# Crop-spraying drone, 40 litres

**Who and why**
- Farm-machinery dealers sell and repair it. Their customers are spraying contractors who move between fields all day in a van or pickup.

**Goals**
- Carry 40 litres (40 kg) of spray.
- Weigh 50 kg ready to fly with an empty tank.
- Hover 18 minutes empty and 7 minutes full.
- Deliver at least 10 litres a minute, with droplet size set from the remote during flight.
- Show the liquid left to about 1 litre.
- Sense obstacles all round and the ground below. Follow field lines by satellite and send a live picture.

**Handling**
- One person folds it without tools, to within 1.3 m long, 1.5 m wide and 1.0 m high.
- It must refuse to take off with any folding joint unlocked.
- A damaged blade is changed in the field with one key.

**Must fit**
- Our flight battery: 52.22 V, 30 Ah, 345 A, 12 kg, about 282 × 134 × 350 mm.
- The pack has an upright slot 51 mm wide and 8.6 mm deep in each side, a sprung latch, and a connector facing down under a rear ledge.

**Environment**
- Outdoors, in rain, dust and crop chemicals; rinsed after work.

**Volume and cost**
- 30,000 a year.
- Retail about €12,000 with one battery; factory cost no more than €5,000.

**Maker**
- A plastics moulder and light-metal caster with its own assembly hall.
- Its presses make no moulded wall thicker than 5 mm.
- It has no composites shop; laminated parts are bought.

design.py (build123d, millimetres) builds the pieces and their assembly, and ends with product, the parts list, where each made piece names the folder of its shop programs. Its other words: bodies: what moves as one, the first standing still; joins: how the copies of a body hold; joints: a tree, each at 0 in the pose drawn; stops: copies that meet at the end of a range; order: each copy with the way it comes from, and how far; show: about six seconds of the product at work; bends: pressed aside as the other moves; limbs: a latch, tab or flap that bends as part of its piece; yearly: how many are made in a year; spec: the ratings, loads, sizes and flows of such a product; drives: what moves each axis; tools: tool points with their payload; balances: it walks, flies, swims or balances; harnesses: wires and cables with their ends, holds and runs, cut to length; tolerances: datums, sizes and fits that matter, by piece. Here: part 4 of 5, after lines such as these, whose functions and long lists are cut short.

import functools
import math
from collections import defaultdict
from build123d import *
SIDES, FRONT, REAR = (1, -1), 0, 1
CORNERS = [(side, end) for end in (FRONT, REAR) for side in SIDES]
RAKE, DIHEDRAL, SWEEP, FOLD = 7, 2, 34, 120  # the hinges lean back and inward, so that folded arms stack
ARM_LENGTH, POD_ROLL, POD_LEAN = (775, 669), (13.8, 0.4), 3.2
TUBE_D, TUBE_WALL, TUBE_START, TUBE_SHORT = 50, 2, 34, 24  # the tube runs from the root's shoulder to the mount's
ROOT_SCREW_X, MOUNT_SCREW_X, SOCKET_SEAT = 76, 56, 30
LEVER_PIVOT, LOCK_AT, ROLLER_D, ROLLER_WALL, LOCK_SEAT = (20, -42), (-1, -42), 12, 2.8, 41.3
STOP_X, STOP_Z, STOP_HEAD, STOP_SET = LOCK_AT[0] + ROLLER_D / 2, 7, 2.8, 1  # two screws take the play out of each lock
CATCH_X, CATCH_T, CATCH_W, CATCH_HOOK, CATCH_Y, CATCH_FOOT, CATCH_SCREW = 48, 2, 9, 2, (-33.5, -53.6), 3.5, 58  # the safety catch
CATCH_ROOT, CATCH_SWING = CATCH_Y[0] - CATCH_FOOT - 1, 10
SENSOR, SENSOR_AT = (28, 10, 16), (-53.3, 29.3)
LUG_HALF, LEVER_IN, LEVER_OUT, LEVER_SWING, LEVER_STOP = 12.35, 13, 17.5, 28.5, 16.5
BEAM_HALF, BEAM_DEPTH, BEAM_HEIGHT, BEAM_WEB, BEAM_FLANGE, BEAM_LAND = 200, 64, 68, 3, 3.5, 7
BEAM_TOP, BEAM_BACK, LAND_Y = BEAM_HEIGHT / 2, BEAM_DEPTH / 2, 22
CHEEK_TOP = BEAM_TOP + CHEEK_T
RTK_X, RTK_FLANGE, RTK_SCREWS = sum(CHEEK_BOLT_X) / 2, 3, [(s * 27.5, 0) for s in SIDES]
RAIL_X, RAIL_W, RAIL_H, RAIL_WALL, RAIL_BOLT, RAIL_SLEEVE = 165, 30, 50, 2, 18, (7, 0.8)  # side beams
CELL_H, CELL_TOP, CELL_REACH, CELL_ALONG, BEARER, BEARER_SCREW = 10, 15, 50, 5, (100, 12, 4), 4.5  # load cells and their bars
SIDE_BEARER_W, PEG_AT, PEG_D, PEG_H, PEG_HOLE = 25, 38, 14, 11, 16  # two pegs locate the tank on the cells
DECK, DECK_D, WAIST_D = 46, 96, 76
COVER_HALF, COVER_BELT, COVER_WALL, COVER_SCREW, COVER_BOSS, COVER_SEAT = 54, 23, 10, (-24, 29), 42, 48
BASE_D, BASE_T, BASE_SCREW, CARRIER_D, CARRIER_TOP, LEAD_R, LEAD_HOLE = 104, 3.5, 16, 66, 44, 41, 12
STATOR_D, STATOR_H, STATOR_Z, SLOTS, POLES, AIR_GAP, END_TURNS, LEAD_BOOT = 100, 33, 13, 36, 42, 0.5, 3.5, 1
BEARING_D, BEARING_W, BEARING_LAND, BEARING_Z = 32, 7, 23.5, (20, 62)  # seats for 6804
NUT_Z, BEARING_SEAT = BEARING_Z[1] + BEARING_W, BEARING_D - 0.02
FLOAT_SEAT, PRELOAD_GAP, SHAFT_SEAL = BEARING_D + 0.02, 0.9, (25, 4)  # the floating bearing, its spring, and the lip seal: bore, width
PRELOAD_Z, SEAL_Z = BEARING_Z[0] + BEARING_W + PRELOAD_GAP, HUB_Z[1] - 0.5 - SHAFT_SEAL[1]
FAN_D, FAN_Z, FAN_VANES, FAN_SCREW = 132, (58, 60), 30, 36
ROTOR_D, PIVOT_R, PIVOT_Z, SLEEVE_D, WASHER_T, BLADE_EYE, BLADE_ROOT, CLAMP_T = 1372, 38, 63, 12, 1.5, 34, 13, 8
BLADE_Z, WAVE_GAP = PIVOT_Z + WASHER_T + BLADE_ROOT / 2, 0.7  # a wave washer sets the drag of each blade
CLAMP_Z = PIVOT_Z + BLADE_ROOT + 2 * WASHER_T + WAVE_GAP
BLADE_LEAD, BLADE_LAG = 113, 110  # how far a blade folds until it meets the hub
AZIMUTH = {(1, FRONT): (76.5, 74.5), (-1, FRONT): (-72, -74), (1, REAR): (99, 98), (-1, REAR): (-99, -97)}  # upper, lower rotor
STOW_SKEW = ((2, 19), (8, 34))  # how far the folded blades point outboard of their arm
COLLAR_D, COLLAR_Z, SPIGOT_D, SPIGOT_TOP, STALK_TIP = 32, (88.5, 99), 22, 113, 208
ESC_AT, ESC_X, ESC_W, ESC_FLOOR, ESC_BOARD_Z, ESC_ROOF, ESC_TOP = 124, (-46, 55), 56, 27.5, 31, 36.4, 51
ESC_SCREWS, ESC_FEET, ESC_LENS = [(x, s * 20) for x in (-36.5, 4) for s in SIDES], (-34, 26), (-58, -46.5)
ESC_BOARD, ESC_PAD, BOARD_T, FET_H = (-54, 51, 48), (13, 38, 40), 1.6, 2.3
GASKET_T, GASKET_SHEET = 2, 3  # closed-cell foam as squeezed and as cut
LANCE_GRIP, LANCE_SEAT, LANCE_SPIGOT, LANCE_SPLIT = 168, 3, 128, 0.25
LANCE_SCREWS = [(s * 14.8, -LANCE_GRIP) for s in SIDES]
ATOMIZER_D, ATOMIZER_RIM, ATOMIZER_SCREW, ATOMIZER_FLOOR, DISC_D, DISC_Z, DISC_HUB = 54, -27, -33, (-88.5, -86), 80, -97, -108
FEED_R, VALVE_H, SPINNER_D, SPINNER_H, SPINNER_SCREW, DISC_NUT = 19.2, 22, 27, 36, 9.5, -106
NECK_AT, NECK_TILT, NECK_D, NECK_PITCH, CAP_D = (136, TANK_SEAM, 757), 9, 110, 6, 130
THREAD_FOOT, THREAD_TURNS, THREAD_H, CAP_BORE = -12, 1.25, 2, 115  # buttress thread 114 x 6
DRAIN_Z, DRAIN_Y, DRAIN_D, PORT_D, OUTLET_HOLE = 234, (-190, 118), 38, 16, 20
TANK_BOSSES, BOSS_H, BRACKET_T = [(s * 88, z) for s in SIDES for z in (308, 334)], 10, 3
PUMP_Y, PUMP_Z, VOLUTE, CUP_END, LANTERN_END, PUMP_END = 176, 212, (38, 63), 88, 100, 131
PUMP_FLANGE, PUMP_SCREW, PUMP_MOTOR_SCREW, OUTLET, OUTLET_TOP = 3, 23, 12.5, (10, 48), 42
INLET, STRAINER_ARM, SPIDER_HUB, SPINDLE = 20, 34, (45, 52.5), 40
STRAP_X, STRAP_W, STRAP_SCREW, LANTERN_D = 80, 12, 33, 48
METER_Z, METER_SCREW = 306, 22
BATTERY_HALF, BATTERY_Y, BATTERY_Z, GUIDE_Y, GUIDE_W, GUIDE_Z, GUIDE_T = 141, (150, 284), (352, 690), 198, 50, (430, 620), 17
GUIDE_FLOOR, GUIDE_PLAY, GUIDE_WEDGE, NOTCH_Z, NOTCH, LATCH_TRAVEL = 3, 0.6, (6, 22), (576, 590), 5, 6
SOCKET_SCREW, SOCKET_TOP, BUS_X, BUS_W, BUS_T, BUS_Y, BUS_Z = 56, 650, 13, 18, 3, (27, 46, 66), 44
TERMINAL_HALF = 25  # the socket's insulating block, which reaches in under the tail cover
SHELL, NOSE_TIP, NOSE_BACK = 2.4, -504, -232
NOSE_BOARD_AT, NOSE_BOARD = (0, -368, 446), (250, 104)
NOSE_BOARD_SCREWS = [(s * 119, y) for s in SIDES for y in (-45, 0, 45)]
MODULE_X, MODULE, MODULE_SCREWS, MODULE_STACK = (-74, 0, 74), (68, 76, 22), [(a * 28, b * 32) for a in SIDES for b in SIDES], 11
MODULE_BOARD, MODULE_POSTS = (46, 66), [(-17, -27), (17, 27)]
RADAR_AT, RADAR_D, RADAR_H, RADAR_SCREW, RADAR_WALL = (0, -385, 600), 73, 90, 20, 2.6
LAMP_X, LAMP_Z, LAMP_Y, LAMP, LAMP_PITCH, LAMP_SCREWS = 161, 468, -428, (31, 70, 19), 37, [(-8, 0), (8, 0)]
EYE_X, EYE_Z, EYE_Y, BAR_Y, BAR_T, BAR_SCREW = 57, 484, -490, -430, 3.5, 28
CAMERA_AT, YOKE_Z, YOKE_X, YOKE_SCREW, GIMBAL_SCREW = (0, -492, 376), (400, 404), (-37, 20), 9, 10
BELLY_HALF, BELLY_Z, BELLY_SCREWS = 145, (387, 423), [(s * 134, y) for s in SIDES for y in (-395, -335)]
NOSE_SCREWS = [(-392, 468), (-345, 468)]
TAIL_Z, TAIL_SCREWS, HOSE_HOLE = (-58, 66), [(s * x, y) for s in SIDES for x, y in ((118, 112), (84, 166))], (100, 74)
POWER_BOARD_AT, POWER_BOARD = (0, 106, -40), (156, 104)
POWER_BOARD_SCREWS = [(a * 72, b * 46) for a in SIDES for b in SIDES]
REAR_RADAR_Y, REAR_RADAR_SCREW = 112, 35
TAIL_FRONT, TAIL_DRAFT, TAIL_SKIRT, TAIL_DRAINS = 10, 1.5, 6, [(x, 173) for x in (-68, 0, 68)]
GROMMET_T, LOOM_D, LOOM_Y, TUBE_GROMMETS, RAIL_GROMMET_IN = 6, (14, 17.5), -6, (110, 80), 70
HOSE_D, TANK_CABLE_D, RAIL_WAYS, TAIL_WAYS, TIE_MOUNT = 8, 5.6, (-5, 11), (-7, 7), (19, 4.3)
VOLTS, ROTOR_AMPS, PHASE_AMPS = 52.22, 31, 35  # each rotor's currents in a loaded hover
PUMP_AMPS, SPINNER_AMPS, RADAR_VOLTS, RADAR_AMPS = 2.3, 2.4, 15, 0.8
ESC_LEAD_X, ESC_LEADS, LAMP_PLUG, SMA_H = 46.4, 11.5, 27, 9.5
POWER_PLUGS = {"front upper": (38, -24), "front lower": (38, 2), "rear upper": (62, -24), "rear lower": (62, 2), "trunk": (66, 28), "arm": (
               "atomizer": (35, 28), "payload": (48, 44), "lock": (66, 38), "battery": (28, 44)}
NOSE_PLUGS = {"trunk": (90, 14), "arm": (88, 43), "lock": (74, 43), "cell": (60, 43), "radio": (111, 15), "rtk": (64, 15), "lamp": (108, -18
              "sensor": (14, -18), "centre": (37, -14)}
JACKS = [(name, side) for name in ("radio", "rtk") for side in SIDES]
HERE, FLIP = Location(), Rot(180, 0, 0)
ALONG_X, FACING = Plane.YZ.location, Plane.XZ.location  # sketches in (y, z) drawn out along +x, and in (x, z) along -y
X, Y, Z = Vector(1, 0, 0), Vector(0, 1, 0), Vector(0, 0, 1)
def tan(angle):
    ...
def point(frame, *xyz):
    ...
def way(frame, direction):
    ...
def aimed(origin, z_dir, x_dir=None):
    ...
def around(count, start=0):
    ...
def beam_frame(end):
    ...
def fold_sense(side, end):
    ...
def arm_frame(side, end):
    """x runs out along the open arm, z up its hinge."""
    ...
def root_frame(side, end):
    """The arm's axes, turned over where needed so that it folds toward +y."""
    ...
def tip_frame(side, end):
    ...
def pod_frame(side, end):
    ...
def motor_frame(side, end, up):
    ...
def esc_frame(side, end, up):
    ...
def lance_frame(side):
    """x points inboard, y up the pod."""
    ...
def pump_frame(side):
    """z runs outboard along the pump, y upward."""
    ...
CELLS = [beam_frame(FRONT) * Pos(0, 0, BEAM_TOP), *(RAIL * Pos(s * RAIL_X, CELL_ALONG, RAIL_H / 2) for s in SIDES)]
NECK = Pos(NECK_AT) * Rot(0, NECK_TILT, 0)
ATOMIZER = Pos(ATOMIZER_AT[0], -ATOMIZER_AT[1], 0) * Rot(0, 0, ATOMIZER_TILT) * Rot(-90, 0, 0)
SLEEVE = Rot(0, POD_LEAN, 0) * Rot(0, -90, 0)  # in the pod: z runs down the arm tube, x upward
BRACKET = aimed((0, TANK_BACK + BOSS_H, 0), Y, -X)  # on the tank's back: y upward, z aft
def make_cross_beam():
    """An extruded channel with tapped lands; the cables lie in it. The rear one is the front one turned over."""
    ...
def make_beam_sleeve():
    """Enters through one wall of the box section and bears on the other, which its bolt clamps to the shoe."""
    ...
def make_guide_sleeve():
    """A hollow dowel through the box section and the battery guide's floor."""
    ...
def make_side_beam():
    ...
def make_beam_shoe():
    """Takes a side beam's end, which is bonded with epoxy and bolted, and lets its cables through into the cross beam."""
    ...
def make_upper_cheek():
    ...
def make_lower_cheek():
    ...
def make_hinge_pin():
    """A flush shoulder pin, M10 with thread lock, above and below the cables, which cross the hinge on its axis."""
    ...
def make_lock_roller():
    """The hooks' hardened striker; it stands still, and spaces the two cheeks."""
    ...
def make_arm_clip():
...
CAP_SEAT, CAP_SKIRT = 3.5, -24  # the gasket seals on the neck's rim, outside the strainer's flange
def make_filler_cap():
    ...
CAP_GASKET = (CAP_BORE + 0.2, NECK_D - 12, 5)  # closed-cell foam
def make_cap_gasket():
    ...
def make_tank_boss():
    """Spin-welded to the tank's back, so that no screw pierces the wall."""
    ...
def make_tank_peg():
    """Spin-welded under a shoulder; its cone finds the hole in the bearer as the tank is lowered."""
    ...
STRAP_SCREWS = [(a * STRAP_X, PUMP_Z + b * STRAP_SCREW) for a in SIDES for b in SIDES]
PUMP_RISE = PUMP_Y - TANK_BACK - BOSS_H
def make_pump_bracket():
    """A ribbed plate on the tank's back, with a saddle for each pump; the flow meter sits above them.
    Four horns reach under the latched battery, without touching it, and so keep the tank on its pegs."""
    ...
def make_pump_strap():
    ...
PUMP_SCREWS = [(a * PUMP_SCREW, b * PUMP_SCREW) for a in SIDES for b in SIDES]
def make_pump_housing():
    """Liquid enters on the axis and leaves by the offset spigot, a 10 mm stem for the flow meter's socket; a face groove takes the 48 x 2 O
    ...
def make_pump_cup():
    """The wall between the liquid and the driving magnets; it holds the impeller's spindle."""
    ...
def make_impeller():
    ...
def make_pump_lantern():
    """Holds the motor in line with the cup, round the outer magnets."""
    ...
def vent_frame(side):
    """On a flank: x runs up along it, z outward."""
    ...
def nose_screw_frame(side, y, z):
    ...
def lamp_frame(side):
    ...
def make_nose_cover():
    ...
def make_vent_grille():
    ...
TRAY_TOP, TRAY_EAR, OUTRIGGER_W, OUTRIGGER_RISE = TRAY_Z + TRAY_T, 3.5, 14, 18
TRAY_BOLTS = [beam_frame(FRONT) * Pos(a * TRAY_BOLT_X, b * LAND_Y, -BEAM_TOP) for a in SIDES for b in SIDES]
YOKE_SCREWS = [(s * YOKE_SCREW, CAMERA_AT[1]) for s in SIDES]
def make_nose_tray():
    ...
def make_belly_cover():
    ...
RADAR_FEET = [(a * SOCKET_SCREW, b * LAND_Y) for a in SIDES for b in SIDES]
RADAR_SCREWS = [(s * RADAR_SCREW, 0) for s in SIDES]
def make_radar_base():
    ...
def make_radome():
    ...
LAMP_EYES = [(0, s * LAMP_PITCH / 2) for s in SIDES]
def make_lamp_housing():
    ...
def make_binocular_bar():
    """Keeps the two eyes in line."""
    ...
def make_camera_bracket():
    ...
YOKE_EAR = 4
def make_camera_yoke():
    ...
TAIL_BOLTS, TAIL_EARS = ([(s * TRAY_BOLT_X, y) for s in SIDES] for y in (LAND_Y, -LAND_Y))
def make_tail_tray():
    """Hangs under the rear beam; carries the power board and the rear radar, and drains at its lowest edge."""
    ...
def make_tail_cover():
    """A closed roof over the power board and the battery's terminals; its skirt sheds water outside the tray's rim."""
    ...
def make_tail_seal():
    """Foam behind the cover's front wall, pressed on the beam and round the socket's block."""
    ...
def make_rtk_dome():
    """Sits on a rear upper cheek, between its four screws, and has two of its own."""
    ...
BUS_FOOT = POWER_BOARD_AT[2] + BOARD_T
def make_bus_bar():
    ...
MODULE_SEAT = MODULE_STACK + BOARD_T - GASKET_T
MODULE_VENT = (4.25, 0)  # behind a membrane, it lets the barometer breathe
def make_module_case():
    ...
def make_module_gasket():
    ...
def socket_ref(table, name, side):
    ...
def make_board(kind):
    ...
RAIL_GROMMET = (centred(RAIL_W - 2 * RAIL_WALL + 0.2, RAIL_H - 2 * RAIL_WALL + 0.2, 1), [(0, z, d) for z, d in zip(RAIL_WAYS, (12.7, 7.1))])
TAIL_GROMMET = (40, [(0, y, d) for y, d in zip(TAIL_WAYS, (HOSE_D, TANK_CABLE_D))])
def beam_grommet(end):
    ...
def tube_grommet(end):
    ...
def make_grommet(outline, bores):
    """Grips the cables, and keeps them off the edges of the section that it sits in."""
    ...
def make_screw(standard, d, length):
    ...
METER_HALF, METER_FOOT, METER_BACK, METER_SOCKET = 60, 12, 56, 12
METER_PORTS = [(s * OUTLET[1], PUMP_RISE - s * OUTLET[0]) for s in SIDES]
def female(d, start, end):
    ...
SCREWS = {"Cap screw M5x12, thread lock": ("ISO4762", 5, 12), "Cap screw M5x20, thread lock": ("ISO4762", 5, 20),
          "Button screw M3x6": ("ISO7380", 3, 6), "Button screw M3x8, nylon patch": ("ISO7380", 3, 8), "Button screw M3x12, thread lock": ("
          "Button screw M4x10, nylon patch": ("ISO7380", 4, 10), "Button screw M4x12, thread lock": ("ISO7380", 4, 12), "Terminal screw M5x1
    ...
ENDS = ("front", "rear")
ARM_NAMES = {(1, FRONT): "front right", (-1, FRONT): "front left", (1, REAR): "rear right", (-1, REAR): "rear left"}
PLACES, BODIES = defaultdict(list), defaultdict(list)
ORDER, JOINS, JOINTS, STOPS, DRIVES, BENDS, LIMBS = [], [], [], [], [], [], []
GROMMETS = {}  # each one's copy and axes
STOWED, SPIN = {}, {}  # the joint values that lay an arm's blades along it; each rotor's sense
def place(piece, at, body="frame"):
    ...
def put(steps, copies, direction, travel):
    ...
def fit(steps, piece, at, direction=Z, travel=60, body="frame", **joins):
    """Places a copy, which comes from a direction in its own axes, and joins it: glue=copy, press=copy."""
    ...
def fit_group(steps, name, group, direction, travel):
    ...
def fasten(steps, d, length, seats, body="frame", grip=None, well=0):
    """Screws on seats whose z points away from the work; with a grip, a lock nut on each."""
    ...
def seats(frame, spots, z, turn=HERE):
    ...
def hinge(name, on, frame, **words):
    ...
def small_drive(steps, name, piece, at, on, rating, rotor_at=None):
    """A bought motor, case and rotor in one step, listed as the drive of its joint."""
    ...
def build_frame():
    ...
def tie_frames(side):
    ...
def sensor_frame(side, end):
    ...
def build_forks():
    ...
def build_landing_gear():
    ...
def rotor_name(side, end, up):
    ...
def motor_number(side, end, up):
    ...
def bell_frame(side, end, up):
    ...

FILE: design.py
def build_motor(steps, side, end, up):
    arm, rotor, motor, bell = f"{ARM_NAMES[side, end]} arm", rotor_name(side, end, up), motor_frame(side, end, up), bell_frame(side, end, up)
    fixed, turning, outward = [], [], way(motor, Z)
    base = fit(fixed, "Motor base", motor, body=arm)
    shaft = fit(fixed, "Motor shaft", motor, -Z, 100, arm, press=base)
    stator = fit(fixed, "Stator", motor, Z, 90, arm, glue=base)
    fit_group(steps, rotor + " stator", fixed, outward, 30)
    fasten(steps, 5, 12, seats(motor, BASE_SCREWS, BASE_T), arm)
    floating, locating = ([place("Bearing outer ring", motor * Pos(0, 0, z), rotor), place("Bearing inner ring", motor * Pos(0, 0, z), arm)] for z in BEARING_Z)
    put(steps, floating, outward, 70)
    fit(steps, "Bearing spacer", motor, Z, 70, arm)
    fit(steps, "Bearing wave spring", motor * Pos(0, 0, PRELOAD_Z - PRELOAD_GAP), Z, 70, rotor)
    hub = fit(turning, "Rotor bell", bell, body=rotor)
    put(turning, locating, outward, 20)
    JOINS.append([locating[0], hub, "press"])
    fit(turning, "Circlip", motor * Pos(0, 0, NUT_Z) * FLIP, -Z, 20, rotor, snap=hub)
    fit(turning, "Shaft seal", motor * Pos(0, 0, SEAL_Z), Z, 20, rotor, press=hub)
    magnets = fit(turning, "Magnet ring", bell, -Z, 60, rotor, glue=hub)
    fit(turning, "Fan disc", bell, Z, 40, rotor)
    fasten(turning, 3, 8, seats(bell, FAN_SCREWS, FAN_Z[1]), rotor)
    fit_group(steps, rotor + " bell", turning, outward, 100)
    if up > 0:
        fit(steps, "Shaft nut", motor, Z, 30, arm)
        fit(steps, "Shaft plug", motor, Z, 20, arm, press=shaft)
    hinge(rotor, arm, pod_frame(side, end) * Pos(0, 0, up * (DECK + sum(BEARING_Z) / 2)))
    DRIVES.append({"joint": rotor, "by": [stator, magnets], "rated": 11, "peak": 15, "speed": 2500 * 6})  # the speed is that at no load
    SPIN[rotor] = -up * fold_sense(side, end)

def build_propeller(steps, side, end, up):
    rotor, bell, azimuth = rotor_name(side, end, up), bell_frame(side, end, up), AZIMUTH[side, end][up < 0]
    across = math.copysign(90, azimuth)
    stowed = STOWED.setdefault((side, end), {})
    stowed[rotor] = across - azimuth + STOW_SKEW[end][up < 0] * fold_sense(side, end)
    for k, sense in enumerate(SIDES):
        name, pivot = f"{rotor} blade {k + 1}", bell * Pos(sense * PIVOT_R, 0, 0)
        root = pod_frame(side, end) * Rot(0, 0, azimuth + 180 * k) * Pos(PIVOT_R, 0, up * (DECK + BLADE_Z))
        fit(steps, "Blade sleeve", pivot, Z, 30, rotor)
        washer = fit(steps, "Blade washer", pivot * Pos(0, 0, PIVOT_Z), Z, 30, rotor)
        hand, shots = "CCW" if SPIN[rotor] > 0 else "CW", []
        blade = fit(shots, f"Propeller blade {hand}", root, body=name, overmould=fit(shots, f"Blade core {hand}", root, body=name))
        fit_group(steps, name, shots, way(root, Z * up), 40)
        fit(steps, "Blade washer", pivot * Pos(0, 0, CLAMP_Z - WAVE_GAP - WASHER_T), Z, 30, rotor)
        fit(steps, "Blade wave washer", pivot * Pos(0, 0, CLAMP_Z - WAVE_GAP), Z, 30, rotor)
        hinge(name, rotor, root, range=sorted((SPIN[rotor] * BLADE_LEAD, -SPIN[rotor] * BLADE_LAG)), holds_by=[washer, blade])
        stowed[name] = sense * across
    fit(steps, "Blade clamp", bell, Z, 30, rotor)
    fasten(steps, 8, 35, seats(bell, PIVOTS, CLAMP_Z + CLAMP_T), rotor)


def build_esc(steps, side, end, up):
    arm, esc = f"{ARM_NAMES[side, end]} arm", esc_frame(side, end, up)
    fit(steps, "ESC saddle", esc, Z, 40, arm)
    fasten(steps, 4, 10, seats(esc, [(x, 0) for x in ESC_FEET], ESC_FLOOR), arm)
    fit(steps, "ESC gasket", esc * Pos(0, 0, ESC_FLOOR), Z, 30, arm)
    fit(steps, "ESC board", esc * Pos(0, 0, ESC_BOARD_Z), Z, 30, arm)


def close_esc(side, end, up):
    arm, esc, lid = f"{ARM_NAMES[side, end]} arm", esc_frame(side, end, up), []
    case = fit(lid, "ESC case", esc, body=arm)
    fit(lid, "Thermal pad", esc, -Z, 20, arm, glue=case)
    fit_group(ORDER, rotor_name(side, end, up) + " controller lid", lid, way(esc, Z), 30)
    fasten(ORDER, 2.9, 13, seats(esc, ESC_SCREWS, ESC_SEAT), arm)
    for piece in ("ESC lead seal", "ESC lamp seal"):
        seal = place(piece, esc, arm)
        ORDER.append({"put": [seal], "in_place": "poured"})
        JOINS.append([seal, case, "glue"])
    fit(ORDER, "Arm light lens", esc, Z, 30, arm, glue=f"ESC saddle-{motor_number(side, end, up)}")


def build_lance(steps, side, collar):
    """The shells close round the hanging loom, pointed inboard by a gauge; the hose is crimped on the valve before the head goes up."""
    arm, name, lance = f"{ARM_NAMES[side, REAR]} arm", f"{ARM_NAMES[side, REAR]} atomizer", lance_frame(side)
    head, atomizer, screws = [], lance * ATOMIZER, [(0, s * SPINNER_SCREW) for s in SIDES]
    fit(steps, "Lance shell B", lance, -Z, 40, arm, clamp=collar)
    fit(steps, "Lance shell A", lance, Z, 40, arm, clamp=collar)
    fasten(steps, 2.9, 9.5, seats(lance, LANCE_SCREWS, LANCE_SEAT), arm)
    housing = fit(head, "Atomizer housing", atomizer, body=arm)
    fit(head, "Anti-drip valve", atomizer * Pos(-FEED_R, 0, ATOMIZER_FLOOR[1]), Z, 80, arm, snap=housing)
    small_drive(head, name, "Atomizer motor", atomizer * Pos(0, 0, ATOMIZER_FLOOR[1]), arm, (0.07, 0.14, 15000 * 6))
    fasten(head, 3, 8, seats(atomizer, screws, ATOMIZER_FLOOR[0], FLIP), arm)
    fasten(head, 2.9, 9.5, [atomizer * seat for seat in ATOMIZER_RIB_SEATS], arm)
    fit(head, "Atomizer disc", atomizer, -Z, 30, name)
    fit(head, "Lock nut M4", atomizer * Pos(0, 0, DISC_NUT) * FLIP, Z, 10, name)
    fit_group(steps, name, head, way(atomizer, -Z), 30)
    fasten(steps, 2.9, 9.5, [atomizer * Pos(0, 0, ATOMIZER_SCREW) * Rot(90 * s, 0, 0) * Pos(0, 0, ATOMIZER_D / 2 + 0.08) for s in SIDES], arm)
    hinge(name, arm, atomizer * Pos(0, 0, ATOMIZER_FLOOR[1]))


def build_arm(side, end):
    (arm, lock, catch), steps = (f"{ARM_NAMES[side, end]} {part}" for part in ("arm", "lock", "catch")), []
    root, pod, lower = root_frame(side, end), pod_frame(side, end), motor_frame(side, end, -1)
    tube = fit(steps, f"Arm tube {ARM_NAMES[side, end]}", arm_frame(side, end), body=arm)
    for name, x, out in (("root", TUBE_GROMMETS[0], -Z), ("tip", ARM_LENGTH[end] - TUBE_GROMMETS[1], Z)):
        at = arm_frame(side, end) * Pos(x, 0, 0) * ALONG_X
        GROMMETS[name, side, end] = fit(steps, f"Tube grommet {ENDS[end]}", at, out, 90, arm, press=tube), at
    knuckle = fit(steps, "Arm root", root, -X, 70, arm, glue=tube)
    fit(steps, "Motor mount", pod, way(SLEEVE, -Z), 60, arm, glue=tube)
    for frame in (root * Pos(ROOT_SCREW_X, 0, 0), tip_frame(side, end) * Pos(-MOUNT_SCREW_X, 0, 0)):
        fasten(steps, 4, 10, [frame * turn * Pos(0, 0, SOCKET_SEAT) for turn in (HERE, FLIP)], arm)
    pivot = root * Pos(*LEVER_PIVOT)
    stops = [fit(steps, "Stop screw M4x8, 10.9, nylon patch", root * aimed((STOP_X + STOP_HEAD, LOCK_AT[1], s * STOP_Z), -X, Y), Z, 12, arm) for s in SIDES]
    washers = [fit(steps, "Wave washer", pivot * turn * Pos(0, 0, LUG_HALF), Z, 10, arm) for turn in (HERE, FLIP)]
    lever = fit(steps, "Lock lever", root, -Y, 50, lock)
    fasten(steps, 6, 45, [pivot * Rot(90 - 90 * fold_sense(side, end), 0, 0) * Pos(0, 0, LEVER_OUT)], arm, grip=2 * LEVER_OUT)
    hook = fit(steps, "Lever catch", root, -Y, 30, arm)
    fasten(steps, 3, 8, [root * Pos(CATCH_SCREW, CATCH_Y[0] - CATCH_FOOT) * FACING], arm, well=12)
    LIMBS.append({"name": catch, "of": hook, "at": point(root, CATCH_X + CATCH_T / 2, CATCH_ROOT, 0), "axis": way(root, Z), "range": [0, CATCH_SWING],
                  "box": [(CATCH_X - 4, CATCH_Y[1] - 8, -CATCH_W), (CATCH_X + CATCH_T + 1, CATCH_ROOT, CATCH_W)]})
    at = aimed(point(root, *LOCK_AT, 0), way(arm_frame(side, end), Z))
    roller = fit(steps, "Lock roller", at, Z, 70)  # the stop screws are set against it on the bench
    for up in SIDES:
        build_esc(steps, side, end, up)
        build_motor(steps, side, end, up)
        build_propeller(steps, side, end, up)
    fit(steps, ("Stalk collar", "Lance collar")[end], lower, Z, 30, arm)
    fit_group(ORDER, arm, steps, way(root, X), 80)
    for turn in (HERE, FLIP):
        fit(ORDER, "Hinge pin", root * turn, Z, 25, arm)
    fasten(ORDER, 6, 80, [at * Pos(0, 0, LOCK_SEAT - 0.03)])
    first = {**STOWED[side, FRONT], f"{ARM_NAMES[side, FRONT]} lock": -LEVER_SWING, f"{ARM_NAMES[side, FRONT]} arm": FOLD} if end == REAR else {}
    hinge(arm, "frame", root, range=[0, FOLD], after={**first, **STOWED[side, end], lock: -LEVER_SWING}, holds_by=[lever, roller])
    hinge(lock, arm, pivot, range=[-LEVER_SWING, 0], after={catch: CATCH_SWING}, holds_by=[washers[0], lever])  # the washers hold it open; the hooks and the catch keep it shut
    STOPS.extend([{"joint": arm, "at": 0, "between": [stops[0], roller]}, {"joint": lock, "at": 0, "between": [lever, roller]},
                  {"joint": lock, "at": -LEVER_SWING, "between": [lever, knuckle]}])


def module_frame(x):
    return Pos(NOSE_BOARD_AT) * Pos(x, 0, -GASKET_T) * Rot(0, 180, 0)


def jack_frame(name, side):
    return Pos(NOSE_BOARD_AT) * Pos(side * NOSE_PLUGS[name][0], NOSE_PLUGS[name][1], BOARD_T)


def build_nose():
    steps, stack, radar, gimbal, board = [], [], [], [], Pos(NOSE_BOARD_AT)
    fit(stack, "Nose board", board)
    for jack in JACKS:
        fit(stack, "SMA jack", jack_frame(*jack), Z, 20, solder="Nose board-1")
    for x, kind in zip(MODULE_X, ("Radio", "Avionics", "Spray")):
        module, case = [], module_frame(x)
        shell = fit(module, "Module case", case)
        fit(module, "Module vent", case * Pos(*MODULE_VENT, MODULE[2] - 2) * FLIP, Z, 30, glue=shell)
        fit(module, f"{kind} board", case * Pos(0, 0, MODULE_SEAT - BOARD_T), -Z, 30)
        fasten(module, 3, 6, seats(case, MODULE_POSTS, MODULE_SEAT - BOARD_T, FLIP))
        fit(stack, "Stacking header", case * Pos(0, 0, -GASKET_T), Z, 20, solder="Nose board-1")
        fit(stack, "Module gasket", case * Pos(0, 0, -GASKET_T), Z, 20)
        fit_group(stack, f"{kind.lower()} module", module, -Z, 30)
        fasten(stack, 3, 8, seats(board * Pos(x, 0), MODULE_SCREWS, BOARD_T))
    fit(steps, "Nose tray", HERE)
    for side in SIDES:
        lamp, frame = [], lamp_frame(side)
        housing = fit(lamp, "Lamp housing", frame)
        for x, y in LAMP_EYES:
            fit(lamp, "Lamp lens", frame * Pos(x, y, LAMP[2] - 2.5), -Z, 30, glue=housing)
        fit(lamp, "Lamp board", frame * Pos(0, 0, -BOARD_T), -Z, 10)
        fit_group(steps, f"lamp {side}", lamp, -Y, 30)
        fasten(steps, 3, 12, seats(frame, LAMP_SCREWS, -BOARD_T - TRAY_EAR, FLIP))
    fit_group(steps, "nose board", stack, Z, 80)
    fasten(steps, 2.9, 9.5, seats(board, NOSE_BOARD_SCREWS, BOARD_T))
    eyes = Pos(0, BAR_Y, EYE_Z) * FACING
    bar = fit(steps, "Binocular bar", eyes, Z, 20)
    fasten(steps, 2.9, 9.5, seats(eyes, [(s * BAR_SCREW, 0) for s in SIDES], BAR_T))
    for side in SIDES:
        fit(steps, "Binocular camera", eyes * Pos(side * EYE_X, 0), Z, 20, glue=bar)
    camera = Pos(CAMERA_AT)
    rotor = small_drive(gimbal, "camera tilt", "Gimbal motor", camera * Pos(YOKE_X[0], 0) * ALONG_X, "frame", (0.03, 0.08, 90), camera * Rot(0, -90, 0))
    eye = fit(gimbal, "Camera", camera, X, 20, "camera tilt", glue=rotor)
    fit(steps, "Camera bracket", HERE, -Z, 70)
    fit(steps, "Camera yoke", camera, -Z, 20)
    fasten(steps, 2.9, 13, seats(HERE, YOKE_SCREWS, YOKE_Z[0], FLIP))
    fit_group(steps, "gimbal", gimbal, -Z, 60)
    fasten(steps, 3, 8, [aimed(point(camera, YOKE_X[0] - YOKE_EAR, s * GIMBAL_SCREW, 0), -X) for s in SIDES])
    fit(steps, "Camera pivot", camera * Pos(8, 0) * ALONG_X, Z, 20, "camera tilt", press=eye)
    hinge("camera tilt", "frame", camera * ALONG_X, range=[-30, 120])
    fit_group(ORDER, "nose", steps, -Z, 60)
    fasten(ORDER, 4, 10, [bolt * Pos(0, 0, -4) * FLIP for bolt in TRAY_BOLTS])
    fit(radar, "Radar base", beam_frame(FRONT))
    core = fit(radar, "Top radar", Pos(RADAR_AT))
    fasten(radar, 3, 8, seats(Pos(RADAR_AT), RADAR_SCREWS, -2.6, FLIP))
    fit(radar, "Radome", Pos(RADAR_AT), Z, 100, glue=core)
    fit_group(ORDER, "top radar", radar, way(beam_frame(FRONT), Z), 40)
    fasten(ORDER, 4, 10, seats(beam_frame(FRONT), RADAR_FEET, BEAM_TOP + 4))


def build_tail():
    steps, beam = [], beam_frame(REAR)
    tray = fit(steps, "Tail tray", beam)
    for side in SIDES:
        at = beam * Pos(side * HOSE_HOLE[0], HOSE_HOLE[1], TAIL_Z[0] + SHELL + GROMMET_T / 2)
        GROMMETS["tail", side, REAR] = fit(steps, "Tail grommet", at, glue=tray), at
    fit(steps, "Rear radar", beam * Pos(0, REAR_RADAR_Y, TAIL_Z[0]), -Z, 20)
    fasten(steps, 4, 10, seats(beam, [(s * REAR_RADAR_SCREW, REAR_RADAR_Y) for s in SIDES], TAIL_Z[0] + SHELL))
    fit_group(ORDER, "tail", steps, way(beam, -Z), 40)
    fasten(ORDER, 4, 10, seats(beam, TAIL_BOLTS + TAIL_EARS, -BEAM_TOP - 3, FLIP))
    fit(ORDER, "Battery socket", beam)
    fasten(ORDER, 4, 10, seats(beam, [(s * SOCKET_SCREW, -LAND_Y) for s in SIDES], BEAM_TOP + 4))
    power = []
    fit(power, "Power board", beam * Pos(POWER_BOARD_AT))
    for side in SIDES:
        fit(power, "Bus bar", beam * Pos(side * BUS_X, 0))
    fasten(power, 5, 12, seats(beam, [(s * BUS_X, BUS_Y[2]) for s in SIDES], BUS_FOOT + BUS_T), grip=BUS_T + BOARD_T)
    fit_group(ORDER, "power board", power, way(beam, Z), 100)
    fasten(ORDER, 2.9, 9.5, seats(beam * Pos(POWER_BOARD_AT), POWER_BOARD_SCREWS, BOARD_T))
    fasten(ORDER, 5, 10, seats(beam, [(s * BUS_X, BUS_Y[0]) for s in SIDES], BUS_Z + BUS_T))


def build_covers():
    for k, side in enumerate(SIDES, 1):
        lower, arm = motor_frame(side, FRONT, -1), f"{ARM_NAMES[side, FRONT]} arm"
        fit(ORDER, "Radio antenna", lower, Z, 20, arm, press=f"Stalk collar-{k}")
        fit(ORDER, "Antenna stalk", lower, Z, 120, arm, glue=f"Stalk collar-{k}")
        build_lance(ORDER, side, f"Lance collar-{k}")
    for side, end in CORNERS:
        for up, turn in zip(SIDES, (HERE, FLIP)):
            close_esc(side, end, up)
            half, arm = pod_frame(side, end) * turn, f"{ARM_NAMES[side, end]} arm"
            fit(ORDER, "Pod cover", half, Y, 90, arm)
            fasten(ORDER, 4, 12, seats(half * Rot(-90, 0, 0), [(COVER_SCREW[0], s * COVER_SCREW[1]) for s in SIDES], COVER_SEAT), arm)
    steps, wall = [], Pos(0, TAIL_FRONT + SHELL + BEAM_HEIGHT * tan(TAIL_DRAFT), BEAM_TOP) * Rot(-TAIL_DRAFT, 0, 0) * FACING
    cover = fit(steps, "Tail cover", beam_frame(REAR))
    fit(steps, "Tail seal", beam_frame(REAR) * wall, -Z, 20, glue=cover)
    fit_group(ORDER, "tail cover", steps, way(beam_frame(REAR), Z), 120)
    fasten(ORDER, 2.9, 9.5, seats(beam_frame(REAR), TAIL_SCREWS, 3 - BEAM_TOP))
    steps = []
    cover = fit(steps, "Nose cover", HERE)
    for side in SIDES:
        fit(steps, "Vent grille", vent_frame(side), Z, 15, glue=cover)
        fit(steps, "Vent membrane", vent_frame(side) * Pos(0, 0, -SHELL) * FLIP, Z, 10, glue=cover)
    fit_group(ORDER, "nose cover", steps, -Y, 300)
    fasten(ORDER, 2.9, 9.5, [nose_screw_frame(s, y, z) for s in SIDES for y, z in NOSE_SCREWS])
    fit(ORDER, "Radar seal", HERE, Z, 150, glue=cover)
    fit(ORDER, "Belly cover", HERE, -Z, 50)
    fasten(ORDER, 2.9, 9.5, seats(HERE, BELLY_SCREWS, BELLY_Z[1] - 5, FLIP))


def build_pump(steps, side, strainer):
    name, pump, drive, rotor_set = f"{'right' if side > 0 else 'left'} pump", pump_frame(side), [], []
    fit(drive, "Pump lantern", pump)
    rotor = small_drive(drive, name, "Pump motor", pump * Pos(0, 0, LANTERN_END), "frame", (0.12, 0.25, 9000 * 6))
    fasten(drive, 3, 8, seats(pump, [(s * PUMP_MOTOR_SCREW, 0) for s in SIDES], LANTERN_END - 3, FLIP))
    fit(drive, "Drive magnet cup", pump, -Z, 50, name, glue=rotor)
    cup = fit(drive, "Pump cup", pump, -Z, 40)
    fit(drive, "Pump spindle", pump * Pos(0, 0, CUP_END - 1.5 - SPINDLE), -Z, 40, press=cup)
    impeller = fit(rotor_set, "Impeller", pump, body=name)  # only the magnets, through the cup's wall, tie it to the motor's body
    fit(rotor_set, "Impeller magnet", pump, Z, 30, name, press=impeller)
    fit_group(drive, name + " impeller", rotor_set, way(pump, -Z), 40)
    fit(drive, "Thrust washer", pump * Pos(0, 0, SPIDER_HUB[1]), -Z, 40)
    fit(drive, "Pump O-ring", pump * Pos(0, 0, VOLUTE[1] - 0.8), -Z, 40)
    housing = fit(drive, "Pump housing", pump, -Z, 40)
    fasten(drive, 2.9, 13, seats(pump, PUMP_SCREWS, VOLUTE[1] - 4, FLIP))
    fit_group(steps, name, drive, X * side, 40)
    JOINS.append([housing, strainer, "press"])
    hinge(name, "frame", pump * Pos(0, 0, CUP_END))


def build_tank():
    steps, pumps, lid = [], [], []
    tank = fit(steps, "Tank", HERE)
    for x, z in TANK_BOSSES:
        fit(steps, "Tank boss", BRACKET * Pos(x, z, -BOSS_H), Z, 20, weld=tank)
    for cell in CELLS[1:]:
        fit(steps, "Tank peg", cell * Pos(0, CELL_REACH + PEG_AT, CELL_TOP) * FLIP, Z, 20, weld=tank)
    fit(steps, "Drain plug", Pos(0, DRAIN_Y[0], DRAIN_Z) * FACING, Z, 20, press=tank)
    fit(steps, "Pump bracket", BRACKET)
    fasten(steps, 4.2, 13, seats(BRACKET, TANK_BOSSES, BRACKET_T + 1.5))
    seal = fit(steps, "Outlet grommet", aimed((0, DRAIN_Y[1], DRAIN_Z), Y), Z, 20, press=tank)
    strainer = fit(pumps, "Sump strainer", HERE, press=seal)
    for side in SIDES:
        build_pump(pumps, side, strainer)
    fit_group(steps, "pumps", pumps, Y, 70)
    for side in SIDES:
        fit(steps, "Pump strap", BRACKET * Pos(-side * STRAP_X, PUMP_Z, PUMP_RISE), Z, 40, clamp=f"Pump lantern-{SIDES.index(side) + 1}")
    fasten(steps, 4.2, 13, seats(BRACKET, STRAP_SCREWS, PUMP_RISE + 4))
    meter = fit(steps, "Flow meter", BRACKET, Y, METER_SOCKET + 8)
    JOINS.extend([meter, f"Pump housing-{k}", "press"] for k in (1, 2))
    fasten(steps, 4.2, 13, seats(BRACKET, [(s * METER_SCREW, METER_Z + 26) for s in SIDES], METER_FOOT + 4))
    for x, z in METER_PORTS:
        fit(steps, "Air vent", BRACKET * aimed((x, METER_Z + 16, z), Y), Z, 12)
    fit_group(ORDER, "tank", steps, Z, 520)
    JOINS.extend([tank, bearer, "rests"] for bearer in ("Tank bearer-1", "Side bearer-1", "Side bearer-2"))
    fit(ORDER, "Filler strainer", NECK * Pos(0, 0, 0.07), Z, 90, rests=tank)
    cap = fit(lid, "Filler cap", NECK, body="filler cap")
    fit(lid, "Cap gasket", NECK * Pos(0, 0, CAP_SEAT - CAP_GASKET[2]), -Z, 40, "filler cap", press=cap)
    fit(lid, "Breather valve", NECK * Pos(0, 0, CAP_SEAT + 3), Z, 20, "filler cap", snap=cap)
    fit_group(ORDER, "filler cap", lid, way(NECK, Z), 28)
    ORDER[-1].update(lead=NECK_PITCH, at=NECK_AT)
    JOINTS.append({"name": "filler cap", "type": "screw", "on": "frame", "moves": "filler cap", "at": NECK_AT, "axis": way(NECK, Z), "pitch": NECK_PITCH,
                   "range": [0, 360 * THREAD_TURNS], "comes_out": True})
    pack, latch = place("Battery", HERE, "battery"), place("Battery latch", HERE, "battery latch")
    put(ORDER, [pack, latch], Z, 340)  # the wedges of the guides push the latch back
    STOPS.extend({"joint": "battery latch", "at": at, "between": [latch, pack]} for at in (0, LATCH_TRAVEL))
    JOINTS.append({"name": "battery", "type": "slide", "on": "frame", "moves": "battery", "at": (0, GUIDE_Y, GUIDE_Z[1]), "axis": Z, "range": [0, 340], "comes_out": True,
                   "after": {"battery latch": LATCH_TRAVEL}, "holds_by": [latch, "Battery guide-1"]})
    JOINTS.append({"name": "battery latch", "type": "slide", "on": "battery", "moves": "battery latch", "at": (0, GUIDE_Y, NOTCH_Z[1]), "axis": Y, "range": [0, LATCH_TRAVEL],
                   "holds_by": [latch, pack]})


def lay_out():
    build_frame()
    build_forks()
    build_landing_gear()
    for corner in CORNERS:
        build_arm(*corner)
    build_nose()
    build_tail()
    build_covers()
    build_tank()


def copies(piece, shape):
    return [at * shape for at in PLACES[piece]]


# ---------------------------------------------------------------- wiring

# Supply rails
#   VBAT, 52 V 345 A: battery, with its own switch, fuse and BMS > socket > bus bars > power board. The battery's button cuts all drives.
#     Eight speed controllers, 31 A each and 77 A for seconds: an XT90 pair each in the arm looms; three phase leads to each stator.
#     Two atomizers, 2.4 A, and two pumps, 2.3 A, each fused at 3 A: rear arm looms; tank cable, flow meter and pump cables.
#     Nose board, 1 A: two trunks, each fused at 2 A, joined by diodes. Both lamps hang on it.
#   15 V, 0.8 of 1 A: top radar. 12 V, 0.4 of 1 A, twice: rear radar and rear lock sensors; gimbal and front lock sensors.
#   5 V, 0.5 of 1 A: avionics and spray modules. 5 V, 0.8 of 1 A: radio module and the two eyes. Each module makes its own 3.3 V.
# CAN 1 commands the speed controllers, CAN 2 the spray drives and sensors, both at 500 kbit/s, which allows stubs of 5 m.
# The battery reports charge, current and temperature on CAN 2, and the avionics board holds the sum of the drives within its 345 A.
# The avionics board won't arm while a lock sensor is open. All boards are conformally coated.

HARNESSES = []
LAID_AFTER = "Terminal screw M5x10-2"
FREE = {"front hinge": 157, "rear hinge": 157, "front tube": 592, "rear tube": 485, "side beam": 395, "front corner": 140, "front upper": 295,
        "front lower": 320, "rear upper": 200, "rear lower": 230, "front arm": 155, "front radio": 165, "rear arm": 266, "rear atomizer": 285,
        "esc": 195, "phases": 105, "antenna": 230, "shaft": 275, "valve": 158, "spinner": 148, "hose": 358, "tail hose": 160, "tail trunk": 350,
        "nose trunk": 255, "rtk lead": 135, "nose rtk": 260, "lamp": 100, "eye": 57, "side cell": 150, "cell ties": 172, "cell lead": 126,
        "front cell": 163, "front lock": 152, "rear lock": 243, "pump": 100, "stereo": 175, "battery": 190, "top radar": 150, "camera": 190, "payload": 160,
        "tank": 355, "rear radar": 100}  # free lengths


def run(name, start, frame, points, end, **words):
    return {"via": [start, FREE.get(name, 0), *(point(frame, *p) for p in points), end], **words}


def handed(side, points):
    return [(side * x, y, z) for x, y, z in points]


def power_socket(name, side, **words):
    return {"board": "Power board-1", "ref": socket_ref(POWER_PLUGS, name, side), "keyed": "coloured sleeve", **words}


def nose_socket(name, side, **words):
    return {"board": "Nose board-1", "ref": socket_ref(NOSE_PLUGS, name, side), "keyed": "coloured sleeve", **words}


def coax_socket(name, side):
    return end_on(f"SMA jack-{JACKS.index((name, side)) + 1}", "SMA", jack_frame(name, side), (0, 0, SMA_H), Z, keyed="coloured sleeve", fitted_in_place=True)


def over_power(name, height, dx=0, dy=0):
    return POWER_PLUGS[name][0] + dx, POWER_PLUGS[name][1] + POWER_BOARD_AT[1] + dy, POWER_BOARD_AT[2] + height


def over_nose(name, height, dx=0, dy=0):
    return NOSE_PLUGS[name][0] + dx, NOSE_PLUGS[name][1] + NOSE_BOARD_AT[1] + dy, NOSE_BOARD_AT[2] + height


def end_on(copy, by, frame, at, out, **words):
    return {"on": copy, "by": by, "at": point(frame, *at), "out": way(frame, out), **words}


def grommet_hold(key, x=0, y=0):
    copy, frame = GROMMETS[key]
    return {"by": copy, "at": point(frame, x, y, 0), "along": way(frame, Z)}


def breakout(frame, side, at, along):
    at, along = handed(side, [at, along])
    return {"at": point(frame, *at), "along": way(frame, along).normalized()}


def cable(kind, d, start, end, cores):
    """Cores as (net, colour, amps), on like pins at both ends."""
    return {"kind": kind, "d": d, "from": start, "to": end, "cores": [[net, str(k), str(k), colour, amps] for k, (net, colour, amps) in enumerate(cores, 1)]}


def bus_cores(supply, amps, bus=2):
    return [(supply, "red", amps), ("GND", "black", amps), (f"CAN{bus}_H", "white", 0.05), (f"CAN{bus}_L", "blue", 0.05)]


def link(name, start, end, runs, kind, d, cores=None, holds=None, after=LAID_AFTER):
    """One cable or hose from end a to end b."""
    HARNESSES.append({"name": name, "after": after, "ends": {"a": start, "b": end}, "holds": holds or {}, "runs": runs,
                      "cables": [cable(kind, d, "a", "b", cores) if cores else {"kind": kind, "d": d, "from": "a", "to": "b"}]})


def esc_pads(side, end, up, ref):
    return {"board": f"ESC board-{motor_number(side, end, up)}", "ref": ref, "out": way(tip_frame(side, end), X)}


def wire_phases(side, end, up):
    """Three leads from the controller to 4 mm bullet plugs in the stator's boot."""
    motor, foot = motor_frame(side, end, up), LEAD_BOOT
    pins = {str(k + 1): point(motor * Pos(0, LEAD_R, foot) * turn, 2.7, 0, 0) for k, turn in enumerate(around(3, 90))}
    leads = run("phases", "esc", motor, [(-48, 38, -34), (-20, 42, -33), (-4, 42, -21)], "stator")
    HARNESSES.append({"name": rotor_name(side, end, up) + " phases", "after": LAID_AFTER, "runs": [leads],
                      "ends": {"esc": esc_pads(side, end, up, "J2"), "stator": end_on(f"Stator-{motor_number(side, end, up)}", "bullet", motor, (0, LEAD_R, foot), -Z, pins=pins, mm2=4)},
                      "wires": [[f"PHASE_{p}", f"esc.{k}", f"stator.{k}", f"AWG12 silicone {colour}", PHASE_AMPS]
                                for k, (p, colour) in enumerate(zip("UVW", ("blue", "yellow", "orange")), 1)]})


def wire_arm(side, end):
    """One loom from the power board, and in front from the nose board too, across the hinge to the pod."""
    name, tail, pod, k = ENDS[end], beam_frame(REAR), pod_frame(side, end), SIDES.index(side) + 1
    holds = {"beam": grommet_hold(("beam", side, end), LOOM_Y), "root": grommet_hold(("root", side, end)), "tip": grommet_hold(("tip", side, end))}
    ends, wires, cables = {"bus": (nose_socket, power_socket)[end]("arm", side, fitted_in_place=True)}, [], []
    runs = [run(f"{name} hinge", "beam", root_frame(side, end), [(0, -3, 0)], "root", cover="braid"),
            run(f"{name} tube", "root", HERE, [], "tip", cover="ties")]
    for up, level_name in zip(SIDES, ("upper", "lower")):
        plug, pads, pin = f"{name} {level_name}", f"{level_name} esc", 2 - up
        ends |= {plug: power_socket(plug, side, fitted_in_place=True), pads: esc_pads(side, end, up, "J1")}
        wires += [[net, f"{plug}.{n}", f"{pads}.{n}", f"AWG10 silicone {colour}", ROTOR_AMPS] for net, n, colour in (("VBAT", 1, "red"), ("GND", 2, "black"))]
        cables.append({"kind": "2x0.14 twisted pair cable", "d": 3, "from": "bus", "to": pads,
                       "cores": [["CAN1_H", str(pin), "3", "white", 0.05], ["CAN1_L", str(pin + 1), "4", "blue", 0.05]]})
        runs.append(run("esc", "tip", tip_frame(side, end) * Rot(90 - 90 * up, 0, 0), [(-35, 6, -3), (-8, 11, -7), (4, 27, -10), (-10, 45, -11), (-42, 42, -11)], pads))
        lane = [over_power(plug, 60 + 6 * (up < 0), 3, -12), (95, 30, 8 - 20 * (end == FRONT))]
        if end == FRONT:
            runs.append(run(plug, plug, tail, handed(side, lane + [(138, 4, -10), (160, -14, -4), (RAIL_X, -40, -5)]), "aft"))
        else:
            runs.append(run(plug, plug, tail, handed(side, lane + [(140, 15, 6)]), "beam"))
    down = [(-38, 0, 5), (-11, 0, -9), (0, 0, -38), (0, 0, -110)]
    if end == FRONT:
        holds |= {"aft": grommet_hold(("rail", side, REAR), 0, RAIL_WAYS[0]), "fore": grommet_hold(("rail", side, FRONT), 0, RAIL_WAYS[0])}
        ends |= {"radio": coax_socket("radio", side), "antenna": end_on(f"Radio antenna-{k}", "lead", motor_frame(side, end, -1), (0, 0, SPIGOT_TOP - 7), -Z)}
        cables.append({"kind": "coax", "d": 2.5, "from": "radio", "to": "antenna"})
        runs += [run("antenna", "tip", pod, down, "antenna"), run("side beam", "aft", HERE, [], "fore", cover="ties"),
                 run("front corner", "fore", beam_frame(FRONT), handed(side, [(RAIL_X - 3, 34, -3), (RAIL_X, 8, 0)]), "beam", cover="braid")]
        runs += [run(f"front {plug}", start, HERE, handed(side, [over_nose(plug, 35, 3, 8), (135, -286, 492)]), "beam") for start, plug in (("bus", "arm"), ("radio", "radio"))]
    else:
        head = lance_frame(side) * ATOMIZER
        holds |= {"floor": grommet_hold(("tail", side, REAR), 0, TAIL_WAYS[0]), "knee": breakout(lance_frame(side), 1, (0, -200, 0), -Y)}
        ends |= {"drive": power_socket("atomizer", side, fitted_in_place=True), "motor": end_on(f"Atomizer motor-{k}", "lead", head, (0, 0, ATOMIZER_FLOOR[1] + SPINNER_H), Z),
                 "valve": end_on(f"Anti-drip valve-{k}", "fitting", head, (-FEED_R, 0, ATOMIZER_FLOOR[1] + VALVE_H), Z),
                 "meter": end_on("Flow meter-1", "fitting", BRACKET, (-side * OUTLET[1], METER_Z, METER_BACK + 8), Z, after="@tank")}
        cables += [cable("4x0.25 cable", 4.4, "drive", "motor", bus_cores(f"SPIN_{k}", SPINNER_AMPS)), {"kind": "PU hose 8x6", "d": HOSE_D, "from": "meter", "to": "valve"}]
        runs += [run("shaft", "tip", pod, down, "knee", cover="braid"),
                 run("valve", "knee", lance_frame(side), [(4, -238, 0), (27, -280, 0), (39, -312, 0)], "valve"),
                 run("spinner", "knee", lance_frame(side), [(8, -236, 0), (38, -275, 0), (56, -308, 0)], "motor"),
                 run("hose", "meter", HERE, handed(side, [(56, 270, 312), (84, 345, 370), (100, 372, 460)]), "floor"),
                 run("tail hose", "floor", tail, handed(side, [(103, 55, -22), (122, 25, -4), (155, 9, -2)]), "beam")]
        runs += [run(f"rear {plug}", start, tail, handed(side, [over_power(plug, 45, 8), (88, 100, 32), (102, 40, 20), (140, 18, 10)]), "beam")
                 for start, plug in (("bus", "arm"), ("drive", "atomizer"))]
    HARNESSES.append({"name": f"{ARM_NAMES[side, end]} arm loom", "after": LAID_AFTER, "ends": ends, "holds": holds, "runs": runs, "wires": wires, "cables": cables})

def wire_side(side):
    """The trunk and the RTK lead through a side beam, and this side's lamp, eye, load cell, lock sensors and pump."""
    k, hand, tail = SIDES.index(side) + 1, "right" if side > 0 else "left", beam_frame(REAR)
    bend = [(RAIL_X, -236, 495), (155, -266, 503), (122, -296, 505)]
    HARNESSES.append({
        "name": f"{hand} trunk", "after": LAID_AFTER,
        "ends": {"tail": power_socket("trunk", side, fitted_in_place=True), "trunk": nose_socket("trunk", side, fitted_in_place=True),
                 "rtk": coax_socket("rtk", side), "antenna": end_on(f"RTK antenna-{k}", "lead", tail, (side * RTK_X, 0, CHEEK_TOP), -Z)},
        "holds": {name: grommet_hold(("rail", side, end), 0, RAIL_WAYS[1]) for name, end in (("fore", FRONT), ("aft", REAR))},
        "runs": [run("tail trunk", "tail", tail, handed(side, [over_power("trunk", 40, 6), (90, 90, 40), (100, 25, 20), (140, -2, 15), (163, -22, 8)]), "aft"),
                 run("rtk lead", "antenna", tail, handed(side, [(168, -5, 20), (RAIL_X, -26, 8)]), "aft"), run("side beam", "aft", HERE, [], "fore"),
                 *(run(f"nose {plug}", "fore", HERE, handed(side, bend + [over_nose(plug, 42, 4, 12)]), plug) for plug in ("trunk", "rtk"))],
        "cables": [cable("5x0.22 cable", 4.6, "tail", "trunk", [*bus_cores(f"TRUNK_{k}", 1, k), (f"LOCK_{k + 2}", "green", 0.01)]),
                   {"kind": "coax", "d": 2.5, "from": "antenna", "to": "rtk"}]})
    link(f"{hand} lamp", nose_socket("lamp", side), {"board": f"Lamp board-{k}", "ref": "J1"},
         [run("lamp", "a", HERE, handed(side, [over_nose("lamp", 35, 6), (145, -392, 494)]), "b")],
         "3x0.14 cable", 3.4, [("VBAT", "red", 0.1), ("GND", "black", 0.1), ("LAMP", "white", 0.01)], after="Camera pivot-1")
    link(f"{hand} eye", nose_socket("eye", side), end_on(f"Binocular camera-{k}", "lead", HERE, (side * EYE_X, BAR_Y + 5, EYE_Z), Y),
         [run("eye", "a", HERE, handed(side, [over_nose("eye", 30, 0, -9)]), "b")], "4x0.08 cable", 3, bus_cores("+5V", 0.1), after="Camera pivot-1")
    ties = {name: {"tie": f"Tie mount-{2 * k - 1 + n}", "at": point(frame, 0, 0, TIE_MOUNT[1] + 1.7), "along": way(frame, Y)}
            for n, (name, frame) in enumerate(zip(("fore", "aft"), tie_frames(side)))}
    link(f"{hand} load cell", nose_socket("cell", side), end_on(f"Load cell-{k + 1}", "lead", CELLS[k], (0, -30, 6), -Y),
         [run("side cell", "a", HERE, handed(side, [over_nose("cell", 45, 14, -4), (102, -312, 532)]), "fore"),
          run("cell ties", "fore", HERE, handed(side, [(122, -232, 532), (153, -190, 534)]), "aft"), run("cell lead", "aft", HERE, [], "b")],
         "4x0.08 screened cable", 3.4, bridge_cores(k), ties)
    for end, socket, frame, points in ((FRONT, nose_socket, HERE, [over_nose("lock", 40, 6, 2), (125, -303, 517)]),
                                       (REAR, power_socket, tail, [over_power("lock", 40, 8), (100, 100, 42), (112, 42, 28), (145, 29, 24)])):
        sensor = end_on(f"Arm lock sensor-{k + 2 * end}", "lead", sensor_frame(side, end), (-SENSOR[0] / 2, 0, 5), -X)
        link(f"{ARM_NAMES[side, end]} lock sensor", socket("lock", side), sensor, [run(f"{ENDS[end]} lock", "a", frame, handed(side, points), "b")],
             "3x0.08 cable", 2.8, [("+12V", "brown", 0.01), ("GND", "blue", 0.01), (f"LOCK_{k + 2 * end}", "black", 0.01)])
    link(f"{hand} pump cable", end_on("Flow meter-1", "M12 4", BRACKET, (-side * METER_HALF, METER_Z, PUMP_RISE), X * -side),
         end_on(f"Pump motor-{k}", "lead", pump_frame(side), (0, 23, PUMP_END - 6), Y), [run("pump", "a", HERE, handed(side, [(127, PUMP_Y, 298), (131, PUMP_Y, 272)]), "b")],
         "4x0.25 cable", 4.8, bus_cores(f"PUMP_{k}", PUMP_AMPS), after="Flow meter-1")


def bridge_cores(k):
    return [(net, colour, 0.01) for net, colour in ((f"EXC_{k}", "red"), ("GND", "black"), (f"SIGP_{k}", "green"), (f"SIGN_{k}", "white"), ("GND", "screen"))]


def wire():
    for side, end in CORNERS:
        wire_arm(side, end)
        for up in SIDES:
            wire_phases(side, end, up)
    for side in SIDES:
        wire_side(side)
    tail = beam_frame(REAR)
    link("top radar", nose_socket("sensor", 1), end_on("Top radar-1", "lead", HERE, RADAR_AT, -Z), [run("top radar", "a", HERE, [], "b")],
         "4x0.22 cable", 4.4, bus_cores("+15V", RADAR_AMPS))
    link("front load cell", nose_socket("sensor", -1), end_on("Load cell-1", "lead", CELLS[0], (0, -30, 6), -Y),
         [run("front cell", "a", HERE, [(-16, -378, 500), (-8, -345, 533)], "b")], "4x0.08 screened cable", 3.4, bridge_cores(3), after="Camera pivot-1")
    link("camera", nose_socket("centre", -1), end_on("Gimbal motor-1", "lead", Pos(CAMERA_AT), (YOKE_X[0] + 8, 21, 0), Y),
         [run("camera", "a", HERE, [(-40, -392, 472), (-46, -425, 465), (-36, -448, 455), (-19, -452, 436), (-19, -452, 405), (-25, -456, 383)], "b")],
         "6x0.08 cable", 3.4, [*bus_cores("+12V", 0.4), ("USB_DP", "green", 0.02), ("USB_DN", "grey", 0.02)], after="Camera pivot-1")
    link("stereo link", *(end_on(f"Binocular camera-{k}", "lead", HERE, (side * (EYE_X - 3.6), BAR_Y + 5, EYE_Z + 2), Y) for k, side in enumerate(SIDES, 1)),
         [run("stereo", "a", HERE, [(40, -402, 500), (0, -405, 508), (-40, -402, 500)], "b")], "4x0.08 screened cable", 3,
         [(net, colour, 0.01) for net, colour in (("VIDEO_P", "white"), ("VIDEO_N", "blue"), ("SYNC", "green"), ("GND", "black"))], after="Camera pivot-1")
    link("battery data", power_socket("battery", 1), end_on("Battery socket-1", "lead", tail, (TERMINAL_HALF, BUS_Y[0], BEAM_TOP + 5), X),
         [run("battery", "a", tail, [over_power("battery", 45, 3, -6), (45, 100, 42), (52, 48, 42)], "b")], "3x0.14 cable", 3.4, bus_cores(None, 0.01)[1:])
    inside = [over_power("payload", 35, 6, -3), (85, 118, 8), (99, 88, -15)]
    link("tank cable", power_socket("payload", 1, fitted_in_place=True), end_on("Flow meter-1", "M17 6", BRACKET, (-METER_SCREW, METER_Z, METER_BACK), Z, after="@tank"),
         [run("payload", "a", tail, inside, "floor"), run("tank", "floor", HERE, [(98, 388, 460), (66, 365, 360), (28, 290, 308)], "b")],
         "6x0.34 cable", TANK_CABLE_D, bus_cores("PUMP_1", PUMP_AMPS)[:2] + bus_cores("PUMP_2", PUMP_AMPS), {"floor": grommet_hold(("tail", 1, REAR), 0, TAIL_WAYS[1])})
    link("rear radar", power_socket("payload", -1, fitted_in_place=True), end_on("Rear radar-1", "lead", tail, (-58, REAR_RADAR_Y, TAIL_Z[0] - 54), -X),
         [run("payload", "a", tail, handed(-1, inside), "floor"), run("rear radar", "floor", tail, [(-98, 92, -92), (-82, 108, -110)], "b")],
         "4x0.22 cable", TANK_CABLE_D, bus_cores("+12V", 0.35), {"floor": grommet_hold(("tail", -1, REAR), 0, TAIL_WAYS[1])})

def screws(piece):
    return copies(piece, make_screw(*SCREWS[piece]))


def made(folder, material, finish, **words):
    return {"folder": folder, "material": material, "finish": finish, **words}


def dowel_holes(spots):
    return {"general": "ISO 2768-mK", "features": [{"at": at, "size": "H7", "position": 0.05} for at in spots]}


def face_threads(spots):
    return [female(3, (x, y, 0), (x, y, 7)) for x, y in spots]


def tube_threads(side, end):
    return [female(4, point(nut, 0, 0, TUBE_D / 2), point(nut, 0, 0, TUBE_D / 2 - 6)) for nut in tube_nuts(side, end)]


def show():
    stowed = {name: angle + 1080 * SPIN.get(name, 0) for angles in STOWED.values() for name, angle in angles.items()}
    locks, catches = ([f"{name} {part}" for name in ARM_NAMES.values()] for part in ("lock", "catch"))
    spinners = [d["joint"] for d in DRIVES if d["joint"].endswith(("pump", "atomizer"))]
    front, rear = ([f"{ARM_NAMES[side, end]} arm" for side in SIDES] for end in (FRONT, REAR))
    return [{"move": {**{rotor: 1080 * sense for rotor, sense in SPIN.items()}, **dict.fromkeys(spinners, 2160), "camera tilt": 90}, "seconds": 3, "steady": True},
            {"move": {**stowed, **dict.fromkeys(catches, CATCH_SWING), "camera tilt": 0}, "seconds": 1},
            {"move": dict.fromkeys(locks, -LEVER_SWING), "seconds": 0.4},
            {"move": {**dict.fromkeys(front, FOLD), **dict.fromkeys(catches, 0)}, "seconds": 1}, {"move": dict.fromkeys(rear, FOLD), "seconds": 1}]


lay_out()
wire()

if __name__ == "__main__":
    assembly = Compound(children=[
        *copies("Cross beam", make_cross_beam()),  # Cross beam
        *copies("Side beam", make_side_beam()),  # Side beam
        *copies("Beam sleeve", make_beam_sleeve()),  # Beam sleeve
        *copies("Guide sleeve", make_guide_sleeve()),  # Guide sleeve
        *copies("Beam shoe", make_beam_shoe()),  # Beam shoe
        *copies("Upper cheek", make_upper_cheek()),  # Upper cheek
        *copies("Lower cheek", make_lower_cheek()),  # Lower cheek
        *copies("Hinge pin", make_hinge_pin()),  # Hinge pin
        *copies("Lock roller", make_lock_roller()),  # Lock roller
        *copies("Arm clip", make_arm_clip()),  # Arm clip
        *copies("Battery guide", make_battery_guide()),  # Battery guide
        *copies("Tank bearer", make_tank_bearer()),  # Tank bearer
        *copies("Side bearer", make_side_bearer()),  # Side bearer
        *copies("Landing hoop", make_landing_hoop()),  # Landing hoop
        *copies("Leg socket front right", make_leg_socket(1, FRONT)),  # Leg socket front right
        *copies("Leg socket front left", make_leg_socket(-1, FRONT)),  # Leg socket front left
        *copies("Leg socket rear right", make_leg_socket(1, REAR)),  # Leg socket rear right
        *copies("Leg socket rear left", make_leg_socket(-1, REAR)),  # Leg socket rear left
        *copies("Brace", make_brace()),  # Brace
        *copies("Brace clamp A", make_brace_clamp(1)),  # Brace clamp A
        *copies("Brace clamp B", make_brace_clamp(-1)),  # Brace clamp B
        *copies("Arm root", make_arm_root()),  # Arm root
        *copies("Lock lever", make_lock_lever()),  # Lock lever
        *copies("Lever catch", make_lever_catch()),  # Lever catch
        *copies("Motor mount", make_motor_mount()),  # Motor mount
        *copies("Pod cover", make_pod_cover()),  # Pod cover
        *copies("Motor base", make_motor_base()),  # Motor base
        *copies("Motor shaft", make_motor_shaft()),  # Motor shaft
        *copies("Bearing spacer", make_bearing_spacer()),  # Bearing spacer
        *copies("Rotor bell", make_rotor_bell()),  # Rotor bell
        *copies("Fan disc", make_fan_disc()),  # Fan disc
        *copies("Blade clamp", make_blade_clamp()),  # Blade clamp
        *copies("Blade sleeve", make_blade_sleeve()),  # Blade sleeve
        *copies("Blade washer", make_blade_washer()),  # Blade washer
        *copies("Blade core CCW", make_blade_core(1)),  # Blade core CCW
        *copies("Blade core CW", make_blade_core(-1)),  # Blade core CW
        *copies("Propeller blade CCW", make_blade(1)),  # Propeller blade CCW
        *copies("Propeller blade CW", make_blade(-1)),  # Propeller blade CW
        *copies("Shaft nut", make_shaft_nut()),  # Shaft nut
        *copies("Shaft plug", make_shaft_plug()),  # Shaft plug
        *copies("Stalk collar", make_collar(SPIGOT_TOP)),  # Stalk collar
        *copies("Lance collar", make_collar(LANCE_SPIGOT)),  # Lance collar
        *copies("Antenna stalk", make_antenna_stalk()),  # Antenna stalk
        *copies("ESC saddle", make_esc_saddle()),  # ESC saddle
        *copies("ESC case", make_esc_case()),  # ESC case
        *copies("ESC gasket", make_esc_gasket()),  # ESC gasket
        *copies("Arm light lens", make_arm_light_lens()),  # Arm light lens
        *copies("Lance shell A", make_lance_shell(1)),  # Lance shell A
        *copies("Lance shell B", make_lance_shell(-1)),  # Lance shell B
        *copies("Atomizer housing", make_atomizer_housing()),  # Atomizer housing
        *copies("Atomizer disc", make_atomizer_disc()),  # Atomizer disc
        *copies("Tank", make_tank()),  # Tank
        *copies("Filler cap", make_filler_cap()),  # Filler cap
        *copies("Cap gasket", make_cap_gasket()),  # Cap gasket
        *copies("Tank boss", make_tank_boss()),  # Tank boss
        *copies("Tank peg", make_tank_peg()),  # Tank peg
        *copies("Pump bracket", make_pump_bracket()),  # Pump bracket
        *copies("Pump strap", make_pump_strap()),  # Pump strap
        *copies("Pump housing", make_pump_housing()),  # Pump housing
        *copies("Pump cup", make_pump_cup()),  # Pump cup
        *copies("Impeller", make_impeller()),  # Impeller
        *copies("Pump lantern", make_pump_lantern()),  # Pump lantern
        *copies("Nose cover", make_nose_cover()),  # Nose cover
        *copies("Vent grille", make_vent_grille()),  # Vent grille
        *copies("Nose tray", make_nose_tray()),  # Nose tray
        *copies("Belly cover", make_belly_cover()),  # Belly cover
        *copies("Radar base", make_radar_base()),  # Radar base
        *copies("Radome", make_radome()),  # Radome
        *copies("Lamp housing", make_lamp_housing()),  # Lamp housing
        *copies("Binocular bar", make_binocular_bar()),  # Binocular bar
        *copies("Camera bracket", make_camera_bracket()),  # Camera bracket
        *copies("Camera yoke", make_camera_yoke()),  # Camera yoke
        *copies("Tail tray", make_tail_tray()),  # Tail tray
        *copies("Tail cover", make_tail_cover()),  # Tail cover
        *copies("Tail seal", make_tail_seal()),  # Tail seal
        *copies("RTK dome", make_rtk_dome()),  # RTK dome
        *copies("Bus bar", make_bus_bar()),  # Bus bar
        *copies("Beam grommet front", make_grommet(*beam_grommet(FRONT))),  # Beam grommet front
        *copies("Beam grommet rear", make_grommet(*beam_grommet(REAR))),  # Beam grommet rear
        *copies("Tube grommet front", make_grommet(*tube_grommet(FRONT))),  # Tube grommet front
        *copies("Tube grommet rear", make_grommet(*tube_grommet(REAR))),  # Tube grommet rear
        *copies("Side beam grommet", make_grommet(*RAIL_GROMMET)),  # Side beam grommet
        *copies("Tail grommet", make_grommet(*TAIL_GROMMET)),  # Tail grommet
        *copies("Module case", make_module_case()),  # Module case
        *copies("Module gasket", make_module_gasket()),  # Module gasket
        *copies("ESC board", make_board("esc")),  # ESC board
        *copies("Nose board", make_board("nose")),  # Nose board
        *copies("Power board", make_board("power")),  # Power board
